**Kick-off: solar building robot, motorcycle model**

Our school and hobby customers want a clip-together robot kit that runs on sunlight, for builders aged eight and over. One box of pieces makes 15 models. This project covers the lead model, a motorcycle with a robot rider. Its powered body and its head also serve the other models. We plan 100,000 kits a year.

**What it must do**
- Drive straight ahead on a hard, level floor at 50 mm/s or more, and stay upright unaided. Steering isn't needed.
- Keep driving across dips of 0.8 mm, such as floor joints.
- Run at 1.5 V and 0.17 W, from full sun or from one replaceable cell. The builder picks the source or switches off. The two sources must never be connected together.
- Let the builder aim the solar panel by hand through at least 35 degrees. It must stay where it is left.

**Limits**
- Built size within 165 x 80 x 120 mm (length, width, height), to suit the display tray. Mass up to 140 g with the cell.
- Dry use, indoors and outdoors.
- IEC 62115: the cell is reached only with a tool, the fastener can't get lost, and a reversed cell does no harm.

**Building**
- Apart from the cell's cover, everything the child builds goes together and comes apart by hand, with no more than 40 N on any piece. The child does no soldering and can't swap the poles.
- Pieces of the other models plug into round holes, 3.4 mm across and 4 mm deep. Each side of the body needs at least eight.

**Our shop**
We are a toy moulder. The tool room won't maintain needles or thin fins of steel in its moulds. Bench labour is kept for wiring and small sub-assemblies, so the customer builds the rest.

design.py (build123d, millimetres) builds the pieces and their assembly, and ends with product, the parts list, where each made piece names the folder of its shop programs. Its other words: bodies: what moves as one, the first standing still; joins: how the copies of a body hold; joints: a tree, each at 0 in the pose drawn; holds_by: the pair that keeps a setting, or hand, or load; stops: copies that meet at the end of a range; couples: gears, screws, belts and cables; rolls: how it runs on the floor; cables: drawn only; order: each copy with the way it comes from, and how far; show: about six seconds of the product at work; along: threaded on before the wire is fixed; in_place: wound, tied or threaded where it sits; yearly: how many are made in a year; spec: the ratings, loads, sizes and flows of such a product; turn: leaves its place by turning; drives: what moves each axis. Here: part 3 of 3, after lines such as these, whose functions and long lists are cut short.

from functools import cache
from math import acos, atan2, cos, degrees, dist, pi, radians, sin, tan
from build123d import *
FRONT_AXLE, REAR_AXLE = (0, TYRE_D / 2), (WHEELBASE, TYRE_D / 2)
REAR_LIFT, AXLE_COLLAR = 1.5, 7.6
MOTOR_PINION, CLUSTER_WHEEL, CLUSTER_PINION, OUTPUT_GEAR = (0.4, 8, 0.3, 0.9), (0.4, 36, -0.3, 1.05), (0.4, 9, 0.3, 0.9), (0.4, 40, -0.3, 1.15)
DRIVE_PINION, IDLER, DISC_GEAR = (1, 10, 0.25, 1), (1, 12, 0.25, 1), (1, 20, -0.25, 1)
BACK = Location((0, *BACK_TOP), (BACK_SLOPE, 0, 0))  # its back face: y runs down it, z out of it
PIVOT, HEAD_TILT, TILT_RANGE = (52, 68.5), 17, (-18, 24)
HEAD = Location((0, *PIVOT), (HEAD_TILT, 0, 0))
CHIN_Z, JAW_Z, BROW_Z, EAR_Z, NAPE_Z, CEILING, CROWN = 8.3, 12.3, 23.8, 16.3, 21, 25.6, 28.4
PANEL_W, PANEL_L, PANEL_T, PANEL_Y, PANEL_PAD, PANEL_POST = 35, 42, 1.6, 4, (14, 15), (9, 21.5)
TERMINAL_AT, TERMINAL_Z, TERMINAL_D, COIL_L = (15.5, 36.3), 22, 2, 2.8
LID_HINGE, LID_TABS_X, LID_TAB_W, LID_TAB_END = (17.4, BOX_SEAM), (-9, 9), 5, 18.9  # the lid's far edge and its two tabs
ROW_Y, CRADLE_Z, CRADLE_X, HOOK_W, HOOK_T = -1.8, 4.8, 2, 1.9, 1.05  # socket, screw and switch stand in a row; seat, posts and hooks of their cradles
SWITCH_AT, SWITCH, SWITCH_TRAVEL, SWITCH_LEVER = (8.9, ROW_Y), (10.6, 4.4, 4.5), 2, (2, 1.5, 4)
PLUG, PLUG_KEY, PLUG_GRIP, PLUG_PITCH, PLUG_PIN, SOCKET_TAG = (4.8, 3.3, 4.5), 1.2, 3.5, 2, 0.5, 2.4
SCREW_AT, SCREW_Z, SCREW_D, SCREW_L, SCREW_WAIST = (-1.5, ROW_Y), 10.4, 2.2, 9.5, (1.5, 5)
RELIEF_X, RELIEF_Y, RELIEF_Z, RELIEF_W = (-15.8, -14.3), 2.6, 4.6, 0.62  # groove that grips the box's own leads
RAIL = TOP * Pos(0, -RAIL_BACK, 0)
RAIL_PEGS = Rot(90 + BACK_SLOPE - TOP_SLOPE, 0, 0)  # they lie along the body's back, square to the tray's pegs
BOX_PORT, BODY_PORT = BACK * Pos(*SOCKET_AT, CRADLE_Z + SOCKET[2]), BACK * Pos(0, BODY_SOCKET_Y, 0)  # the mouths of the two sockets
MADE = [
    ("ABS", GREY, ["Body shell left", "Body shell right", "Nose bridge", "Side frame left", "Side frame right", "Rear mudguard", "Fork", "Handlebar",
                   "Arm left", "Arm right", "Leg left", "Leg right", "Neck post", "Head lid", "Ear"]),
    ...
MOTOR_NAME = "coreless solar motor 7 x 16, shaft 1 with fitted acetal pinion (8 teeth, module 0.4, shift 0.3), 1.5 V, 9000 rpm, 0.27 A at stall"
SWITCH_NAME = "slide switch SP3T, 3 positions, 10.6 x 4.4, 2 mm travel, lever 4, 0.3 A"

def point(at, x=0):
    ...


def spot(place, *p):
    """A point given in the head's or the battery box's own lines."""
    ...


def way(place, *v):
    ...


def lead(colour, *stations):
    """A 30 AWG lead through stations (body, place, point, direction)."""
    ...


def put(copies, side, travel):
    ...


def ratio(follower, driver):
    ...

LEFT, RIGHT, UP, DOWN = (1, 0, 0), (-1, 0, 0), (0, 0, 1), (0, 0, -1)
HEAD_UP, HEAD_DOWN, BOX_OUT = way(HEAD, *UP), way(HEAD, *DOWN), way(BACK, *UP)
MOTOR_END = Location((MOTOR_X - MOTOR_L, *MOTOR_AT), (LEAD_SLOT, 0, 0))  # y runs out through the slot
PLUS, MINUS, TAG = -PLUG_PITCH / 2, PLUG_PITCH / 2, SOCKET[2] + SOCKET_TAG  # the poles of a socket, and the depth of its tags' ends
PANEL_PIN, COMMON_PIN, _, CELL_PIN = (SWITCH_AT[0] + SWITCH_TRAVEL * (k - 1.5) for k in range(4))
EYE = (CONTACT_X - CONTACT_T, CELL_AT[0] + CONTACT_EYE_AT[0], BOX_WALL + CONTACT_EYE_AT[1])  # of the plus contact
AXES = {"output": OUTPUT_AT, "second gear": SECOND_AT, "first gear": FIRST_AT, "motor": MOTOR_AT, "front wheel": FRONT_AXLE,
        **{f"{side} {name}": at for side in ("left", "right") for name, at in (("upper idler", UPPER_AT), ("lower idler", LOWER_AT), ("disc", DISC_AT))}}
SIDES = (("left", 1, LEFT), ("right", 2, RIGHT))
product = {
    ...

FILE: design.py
    "pieces": {
        **{name: {"folder": name.lower().replace(" ", "_"), "material": material, "finish": finish} for material, finish, names in MADE for name in names},
        "Motor": {"bought": MOTOR_NAME, "material": "steel, nickel plated", "finish": "nickel", "grams": 2.8},
        "Motor shaft": {"bought": MOTOR_NAME, "material": "stainless steel", "finish": "steel", "grams": 0.12},
        "Motor pinion": {"bought": MOTOR_NAME, "material": "acetal (POM)", "finish": "white plastic", "grams": 0.05},
        "Solar panel": {"bought": "small solar panel 1.5 V 0.22 W, 35 x 42 x 1.6, laminated", "material": "fibreglass and epoxy", "finish": "#26242a plastic", "grams": 4.2},
        "Cell": {"bought": "alkaline cell LR1 (N), 1.5 V", "material": "steel", "finish": "nickel", "grams": 9},
        "Switch": {"bought": SWITCH_NAME, "material": "zinc steel", "finish": "zinc steel", "grams": 0.46},
        "Switch lever": {"bought": SWITCH_NAME, "material": "pom", "finish": "black plastic", "grams": 0.04},
        "Socket": {"bought": "connector socket, 2 pins, 2 mm pitch, keyed, with ears and solder tags, 2 A", "material": "nylon, tinned brass", "finish": "white plastic", "grams": 0.15},
        "Plug": {"bought": "connector plug, 2 crimp contacts, 2 mm pitch, keyed, 2 A", "material": "nylon, tinned bronze", "finish": "white plastic", "grams": 0.15},
        "Lid screw": {"bought": "captive pan head tapping screw 2.2 x 9.5, waist 1.5 x 5, cross recess", "material": "zinc steel", "finish": "zinc steel", "grams": 0.35,
                      "threads": [{"male": True, "d": SCREW_D, "pitch": -0.8, "from": [0, 0, -SCREW_WAIST[1]], "to": [0, 0, -SCREW_L]}]},
        "Neck ring": {"bought": "ORING 3x1"},
    },
    "bodies": {
        "frame": ["Body shell left-1", "Body shell right-1"],
        "motor": ["Motor shaft-1", "Motor pinion-1"],
        "first gear": ["Cluster gear-1"],
        "second gear": ["Cluster gear-2"],
        "output": ["Output shaft-1", "Output gear-1", "Drive pinion-1", "Drive pinion-2"],
        **{f"{side} upper idler": [f"Idler-{2 * n - 1}"] for side, n, _ in SIDES},
        **{f"{side} lower idler": [f"Idler-{2 * n}"] for side, n, _ in SIDES},
        **{f"{side} disc": [f"Drive disc-{n}"] for side, n, _ in SIDES},
        "front wheel": ["Wheel half-1", "Wheel half-2", "Tyre half-1", "Tyre half-2"],
        "rear axle": ["Rear axle-1"],
        "rear wheel": ["Wheel half-3", "Wheel half-4", "Tyre half-3", "Tyre half-4"],
        "head": ["Neck clevis-1", "Neck pin-1", "Neck ring-1", "Neck ring-2", "Head shell-1", "Face-1", "Head lid-1", "Solar panel-1", "Ear-1", "Ear-2",
                 "Terminal-1", "Terminal-2", "Terminal spring-1", "Terminal spring-2"],
        "switch lever": ["Switch lever-1"],
    },
    "joins": [
        # The kit's pegs hold by their crush ribs alone, 15 to 24 N a piece, since one build is pulled apart to make the next.
        *[[a, b, "press"] for a, b in [
            ("Body shell right-1", "Body shell left-1"), ("Motor-1", "Body shell right-1"), ("Motor shaft-1", "Motor pinion-1"),
            ("Output shaft-1", "Output gear-1"),
            ("Handlebar-1", "Fork-1"), ("Handlebar-1", "Front mudguard-1"), ("Wheel half-1", "Wheel half-2"), ("Wheel half-3", "Wheel half-4"),
            ("Neck pin-1", "Neck clevis-1"), ("Neck clevis-1", "Head shell-1"), ("Head lid-1", "Head shell-1"),
            *[pair for side, n, _ in SIDES for shell, frame in [(f"Body shell {side}-1", f"Side frame {side}-1")] for pair in (
                ("Output shaft-1", f"Drive pinion-{n}"), (frame, "Chassis-1"), (frame, "Front mudguard-1"), (frame, "Rear mudguard-1"),
                (f"Arm {side}-1", shell), (f"Leg {side}-1", shell), (frame, f"Leg {side}-1"), ("Handlebar-1", f"Grip-{n}"),
                ("Top rail-1", shell), ("Battery tray-1", shell), ("Battery tray-1", f"Cell contact-{n}"),
                (f"Ear-{n}", "Head shell-1"), (f"Terminal-{n}", "Head lid-1"), (f"Plug-{n}", f"Socket-{n}"))],
        ]],
        *[[f"Gear pin-{3 * n - k}", f"{holder} {side}-1", "snap"] for side, n, _ in SIDES for k, holder in enumerate(("Side frame", "Side frame", "Body shell"))],
        *[["Chassis-1", f"Body shell {side}-1", "snap"] for side, _, _ in SIDES],
        ["Axle-1", "Side frame right-1", "snap"], ["Switch-1", "Battery tray-1", "snap"], ["Socket-1", "Battery tray-1", "snap"],
        ["Cell spring-1", "Cell contact-2", "solder"],
    ],
    "joints": [
        *[{"name": name, "type": "hinge", "on": "frame", "moves": name, "at": point(at), "axis": LEFT} for name, at in AXES.items()],
        {"name": "rear lift", "type": "slide", "on": "frame", "moves": "rear axle", "at": point(REAR_AXLE), "axis": UP, "range": [0, REAR_LIFT], "holds_by": "load"},
        {"name": "rear wheel", "type": "hinge", "on": "rear axle", "moves": "rear wheel", "at": point(REAR_AXLE), "axis": LEFT},
        {"name": "head tilt", "type": "hinge", "on": "frame", "moves": "head", "at": point(PIVOT), "axis": LEFT, "range": TILT_RANGE, "holds_by": ["Neck ring-1", "Neck post-1"]},
        {"name": "switch", "type": "slide", "on": "frame", "moves": "switch lever", "at": spot(BACK, *SWITCH_AT, CRADLE_Z + SWITCH[2]), "axis": LEFT, "range": [-SWITCH_TRAVEL, SWITCH_TRAVEL]},
    ],
    "stops": [{"joint": "rear lift", "at": end, "between": ["Rear axle-1", "Side frame left-1"]} for end in (0, REAR_LIFT)],
    "couples": [
        {"follows": "second gear", "drive": "output", "ratio": ratio(CLUSTER_PINION, OUTPUT_GEAR), "between": ["Cluster gear-2", "Output gear-1"]},
        {"follows": "first gear", "drive": "second gear", "ratio": ratio(CLUSTER_PINION, CLUSTER_WHEEL), "between": ["Cluster gear-1", "Cluster gear-2"]},
        {"follows": "motor", "drive": "first gear", "ratio": ratio(MOTOR_PINION, CLUSTER_WHEEL), "between": ["Motor pinion-1", "Cluster gear-1"]},
        *[couple for side, n, _ in SIDES for couple in (
            {"follows": f"{side} upper idler", "drive": "output", "ratio": ratio(IDLER, DRIVE_PINION), "between": [f"Idler-{2 * n - 1}", f"Drive pinion-{n}"]},
            {"follows": f"{side} lower idler", "drive": f"{side} upper idler", "ratio": ratio(IDLER, IDLER), "between": [f"Idler-{2 * n}", f"Idler-{2 * n - 1}"]},
            {"follows": f"{side} disc", "drive": f"{side} lower idler", "ratio": ratio(DISC_GEAR, IDLER), "between": [f"Drive disc-{n}", f"Idler-{2 * n}"]})],
    ],
    # The motor gives 0.15 mN m (0.4 at stall) and runs free at 9000 rpm; 80 to 1 at 70 % efficiency. The speed is that without load:
    # 66 mm/s on the floor. Level running takes about 0.5 mN m, and the discs slip at about 1.5, long before the motor stalls.
    "drives": [{"joint": "output", "by": ["Motor-1", "Motor shaft-1"], "rated": 0.008, "peak": 0.022, "speed": 675}],
    "rolls": {"along": [0, -1, 0], "driven_by": "left disc",
              "wheels": [["left disc", "Drive disc-1"], ["right disc", "Drive disc-2"], ["front wheel", "Tyre half-1", "Tyre half-2"], ["rear wheel", "Tyre half-3", "Tyre half-4"]]},
    # Supplies: the solar panel, 1.5 V and 0.15 A in full sun, or the LR1 cell, 1.5 V. The motor takes 0.11 A at its rating, and 0.27 A at stall.
    # The slide switch (0.3 A) joins the motor's plus to one of them, never the one to the other, and cuts the drive in its middle position. Minus is common.
    # Head, battery box and body each come wired from the works, and are joined by hand with two equal keyed plugs (2 A):
    #   panel pads > springs and terminals in the head > two loose loops > Plug-1 > Socket-1 in the box > switch, which also takes the cell
    #   > the box's own leads, with 80 mm free > Plug-2 > Socket-2 in the body's back > motor.
    # In a build without the box, Plug-1 goes straight into Socket-2. The one alkaline cell has no fuse; the contacts of a loose plug are shrouded.
    "cables": [
        *[lead(colour, ("head", HEAD, (hand * PANEL_PAD[0], PANEL_PAD[1], BROW_Z - 0.7), (hand * 0.3, 1, -0.2)), ("head", HEAD, (hand * 18, 25, 22.5), (0, 1, 0)),
               ("head", HEAD, (hand * 18, 31, 22.8), (0, 1, 0.1)), ("head", HEAD, (hand * (TERMINAL_AT[0] + 1.4), TERMINAL_AT[1] - 1.4, TERMINAL_Z + COIL_L - 0.5), (-hand * 0.6, 1, 0.5)))
          for colour, hand in (("black", 1), ("red", -1))],
        # head to Plug-1
        lead("red", ("head", HEAD, (-TERMINAL_AT[0], TERMINAL_AT[1], TERMINAL_Z - 2.4), DOWN), ("head", HEAD, (-18, 44, 14), (-0.2, 1, 0)),
             ("frame", BOX_PORT, (-9, -8, 34), (0.3, 1, 0)), ("frame", BOX_PORT, (PLUS, 1, 22), (0.2, 0.1, -1)), ("frame", BOX_PORT, (PLUS, 0, PLUG_GRIP - 0.5), DOWN)),
        lead("black", ("head", HEAD, (TERMINAL_AT[0], TERMINAL_AT[1], TERMINAL_Z - 2.4), DOWN), ("head", HEAD, (15, 42, 13.5), (-0.1, 1, -0.3)),
             ("frame", BOX_PORT, (13, -5, 30), (-1, 0.5, 0)), ("frame", BOX_PORT, (MINUS + 1, 0, 18), (-0.2, 0, -1)), ("frame", BOX_PORT, (MINUS, 0, PLUG_GRIP - 0.5), DOWN)),
        # in the box: Socket-1 to the switch and to the minus contact, and the plus contact to the switch
        lead("red", ("frame", BOX_PORT, (PLUS, 0.3, 0.9 - TAG), (0, 1, 0)), ("frame", BOX_PORT, (PLUS, 2, 0.9 - TAG), (0, 1, 0)), ("frame", BOX_PORT, (PLUS + 2.4, 4.3, 0.9 - TAG), LEFT),
             ("frame", BACK, (PANEL_PIN - 2.4, 2.5, 3.3), LEFT), ("frame", BACK, (PANEL_PIN - 0.1, 0.2, 3.3), (0, -1, 0)), ("frame", BACK, (PANEL_PIN, ROW_Y + 0.3, 3.3), (0, -1, 0))),
        lead("black", ("frame", BOX_PORT, (MINUS - 0.2, -0.2, 0.2 - TAG), (-1, -0.2, -0.6)), ("frame", BOX_PORT, (PLUS, 0, -0.6 - TAG), RIGHT), ("frame", BACK, (-13.4, -1.1, 2.1), (-1, 0.7, 0.4)),
             ("frame", BACK, (-15.5, 0, 5.5), (-0.15, 0.1, 1)), ("frame", BACK, (0.1 - EYE[0], *EYE[1:]), (-0.1, 0.3, 1))),
        lead("red", ("frame", BACK, (EYE[0] - 0.1, *EYE[1:]), (-0.1, 0, -1)), ("frame", BACK, (15.7, 1, 5.8), DOWN), ("frame", BACK, (13.7, 0.8, 3.3), (-1, -0.4, -0.2)),
             ("frame", BACK, (CELL_PIN + 0.1, ROW_Y + 0.3, 3), (0, -1, 0))),
        # switch and Socket-1 to Plug-2, through the groove that grips them
        lead("red", ("frame", BACK, (COMMON_PIN, ROW_Y + 0.3, 2.2), (0, 1, 0)), ("frame", BACK, (COMMON_PIN + 0.15, 1.2, 2), (0, 1, 0)), ("frame", BACK, (COMMON_PIN - 2.2, 3.5, 1.8), RIGHT),
             ("frame", BACK, (-11.6, 2.9, 1.8), (-1, -0.1, 0)), ("frame", BACK, (RELIEF_X[0] + 0.4, RELIEF_Y, RELIEF_Z + 0.2), UP), ("frame", BACK, (RELIEF_X[0] + 0.4, RELIEF_Y, 15), UP),
             ("frame", BACK, (-24, 12, 38), (-0.2, 1, 0.1)), ("frame", BACK, (-17, 27, 32), (1, 0.2, -0.8)), ("frame", BODY_PORT, (PLUS - 0.5, 0, 14), (0.15, -0.1, -1)),
             ("frame", BODY_PORT, (PLUS, 0, PLUG_GRIP - 0.5), DOWN)),
        lead("black", ("frame", BOX_PORT, (MINUS, 0.3, 0.2 - TAG), (0, 1, 0)), ("frame", BOX_PORT, (MINUS, 2.1, 0.1 - TAG), (0, 1, 0)), ("frame", BOX_PORT, (MINUS - 2.4, RELIEF_Y - ROW_Y, 0.2 - TAG), RIGHT),
             ("frame", BACK, (RELIEF_X[0] + 1.15, RELIEF_Y, RELIEF_Z + 0.4), UP), ("frame", BACK, (RELIEF_X[0] + 1.15, RELIEF_Y, 15), UP),
             ("frame", BACK, (-22, 12, 39), (-0.2, 1, 0.1)), ("frame", BACK, (-15, 27, 33), (1, 0.2, -0.8)), ("frame", BODY_PORT, (MINUS - 0.5, 0, 14), (0.15, -0.1, -1)),
             ("frame", BODY_PORT, (MINUS, 0, PLUG_GRIP - 0.5), DOWN)),
        # in the body: Socket-2 to the motor
        *[lead(colour, ("frame", BODY_PORT, (x, 0, -TAG), DOWN), ("frame", MOTOR_END, (6.5 + x, 8.6, hand * 0.6), (-1, -0.5, 0)), ("frame", MOTOR_END, (0, 6.4, hand * 0.6), (-1, -0.4, 0)),
               ("frame", MOTOR_END, (-2.4, 3.4, hand * 0.6), (0, -1, 0)), ("frame", MOTOR_END, (-0.9, 0.3, hand * 0.8), (1, -1, 0)))
          for colour, x, hand in (("red", PLUS, 1), ("black", MINUS, -1))],
    ],
    "order": [
        # At the works. Every lead is soldered or crimped on the bench, before its ends go into any plastic.
        {"group": "output", "steps": [{"put": ["Output shaft-1"]}, put("Output gear-1", RIGHT, 25)]},
        {"group": "minus contact", "steps": [{"put": ["Cell contact-2"]}, put("Cell spring-1", LEFT, 6)]},
        {"group": "battery box", "steps": [
            {"put": ["Battery tray-1"]}, *[put(name, BOX_OUT, 22) for name in ("Cell contact-1", "@minus contact", "Switch-1, Switch lever-1", "Socket-1", "Cell-1")],
            {"put": ["Battery lid-1"], "turn": {"at": spot(BACK, 0, *LID_HINGE), "axis": RIGHT, "angle": 15},
             "path": [[round(length * c, 2) for c in way(BACK, *move)] for length, move in ((1.8, (0, -4, 1)), (22, UP))]},
            put("Lid screw-1", BOX_OUT, 22)]},
        {"group": "head", "steps": [
            {"put": ["Head shell-1"]}, put("Face-1", HEAD_UP, 20), put("Solar panel-1", HEAD_UP, 10), put("Head lid-1", HEAD_UP, 15),
            put("Ear-1", LEFT, 6), put("Ear-2", RIGHT, 6), put("Terminal spring-1, Terminal spring-2", HEAD_DOWN, 10), put("Terminal-1, Terminal-2", HEAD_DOWN, 12),
            put("Neck clevis-1", HEAD_DOWN, 8)]},
        {"group": "neck pin", "steps": [{"put": ["Neck pin-1"]}, *[{"put": [f"Neck ring-{n}"], "in_place": "opened"} for n in (1, 2)]]},
        *[{"group": f"wheel side {k}", "steps": [{"put": [f"Wheel half-{k}"]}, put(f"Tyre half-{k}", RIGHT if k % 2 else LEFT, 8)]} for k in range(1, 5)],
        *[{"group": name, "steps": [{"put": [f"@wheel side {k}"]}, put(f"@wheel side {k + 1}", RIGHT, 6)]} for name, k in (("front wheel", 1), ("rear wheel", 3))],
        {"put": ["Body shell right-1"]},
        *[put(name, LEFT, 40) for name in ("Neck post-1", "Nose bridge-1", "Spindle-1, Spindle-2", "Motor-1, Motor shaft-1, Motor pinion-1", "Socket-2", "@output",
                                           "Cluster gear-2", "Cluster gear-1", "Body shell left-1")],
        put("Chassis-1", DOWN, 8), put("Side frame right-1", RIGHT, 20),
        *[put(name, LEFT, 30) for name in ("Front mudguard-1", "Rear mudguard-1", "Rear axle-1", "@front wheel", "@rear wheel", "Side frame left-1")],
        put("Fork-1", UP, 50), put("Axle-1", LEFT, 26), put("Handlebar-1", UP, 14),
        *[put(name, out, 16) for side, n, out in SIDES for name in (
            f"Grip-{n}", f"Drive pinion-{n}", f"Idler-{2 * n - 1}", f"Gear pin-{3 * n - 2}", f"Idler-{2 * n}", f"Gear pin-{3 * n - 1}",
            f"Drive disc-{n}", f"Gear pin-{3 * n}", f"Leg {side}-1", f"Arm {side}-1")],
        put("Top rail-1", way(RAIL * RAIL_PEGS, *UP), 8), put("@battery box", BOX_OUT, 8),
        put("@head", UP, 20), put("@neck pin", RIGHT, 14), put("Plug-1, Plug-2", BOX_OUT, 8),
    ],
    "show": [
        {"move": {"head tilt": -17}, "seconds": 0.8},
        {"move": {"switch": -SWITCH_TRAVEL}, "seconds": 0.3},
        {"move": {"output": -1800}, "seconds": 3.5, "steady": True},
        {"move": {"switch": 0, "head tilt": 15}, "seconds": 0.9},
        {"move": {"head tilt": 0}, "seconds": 0.5},
    ],
    "spec": {"size": [147, 70, 108], "grams": 120, "volts": 1.5, "watts": 0.17},
}
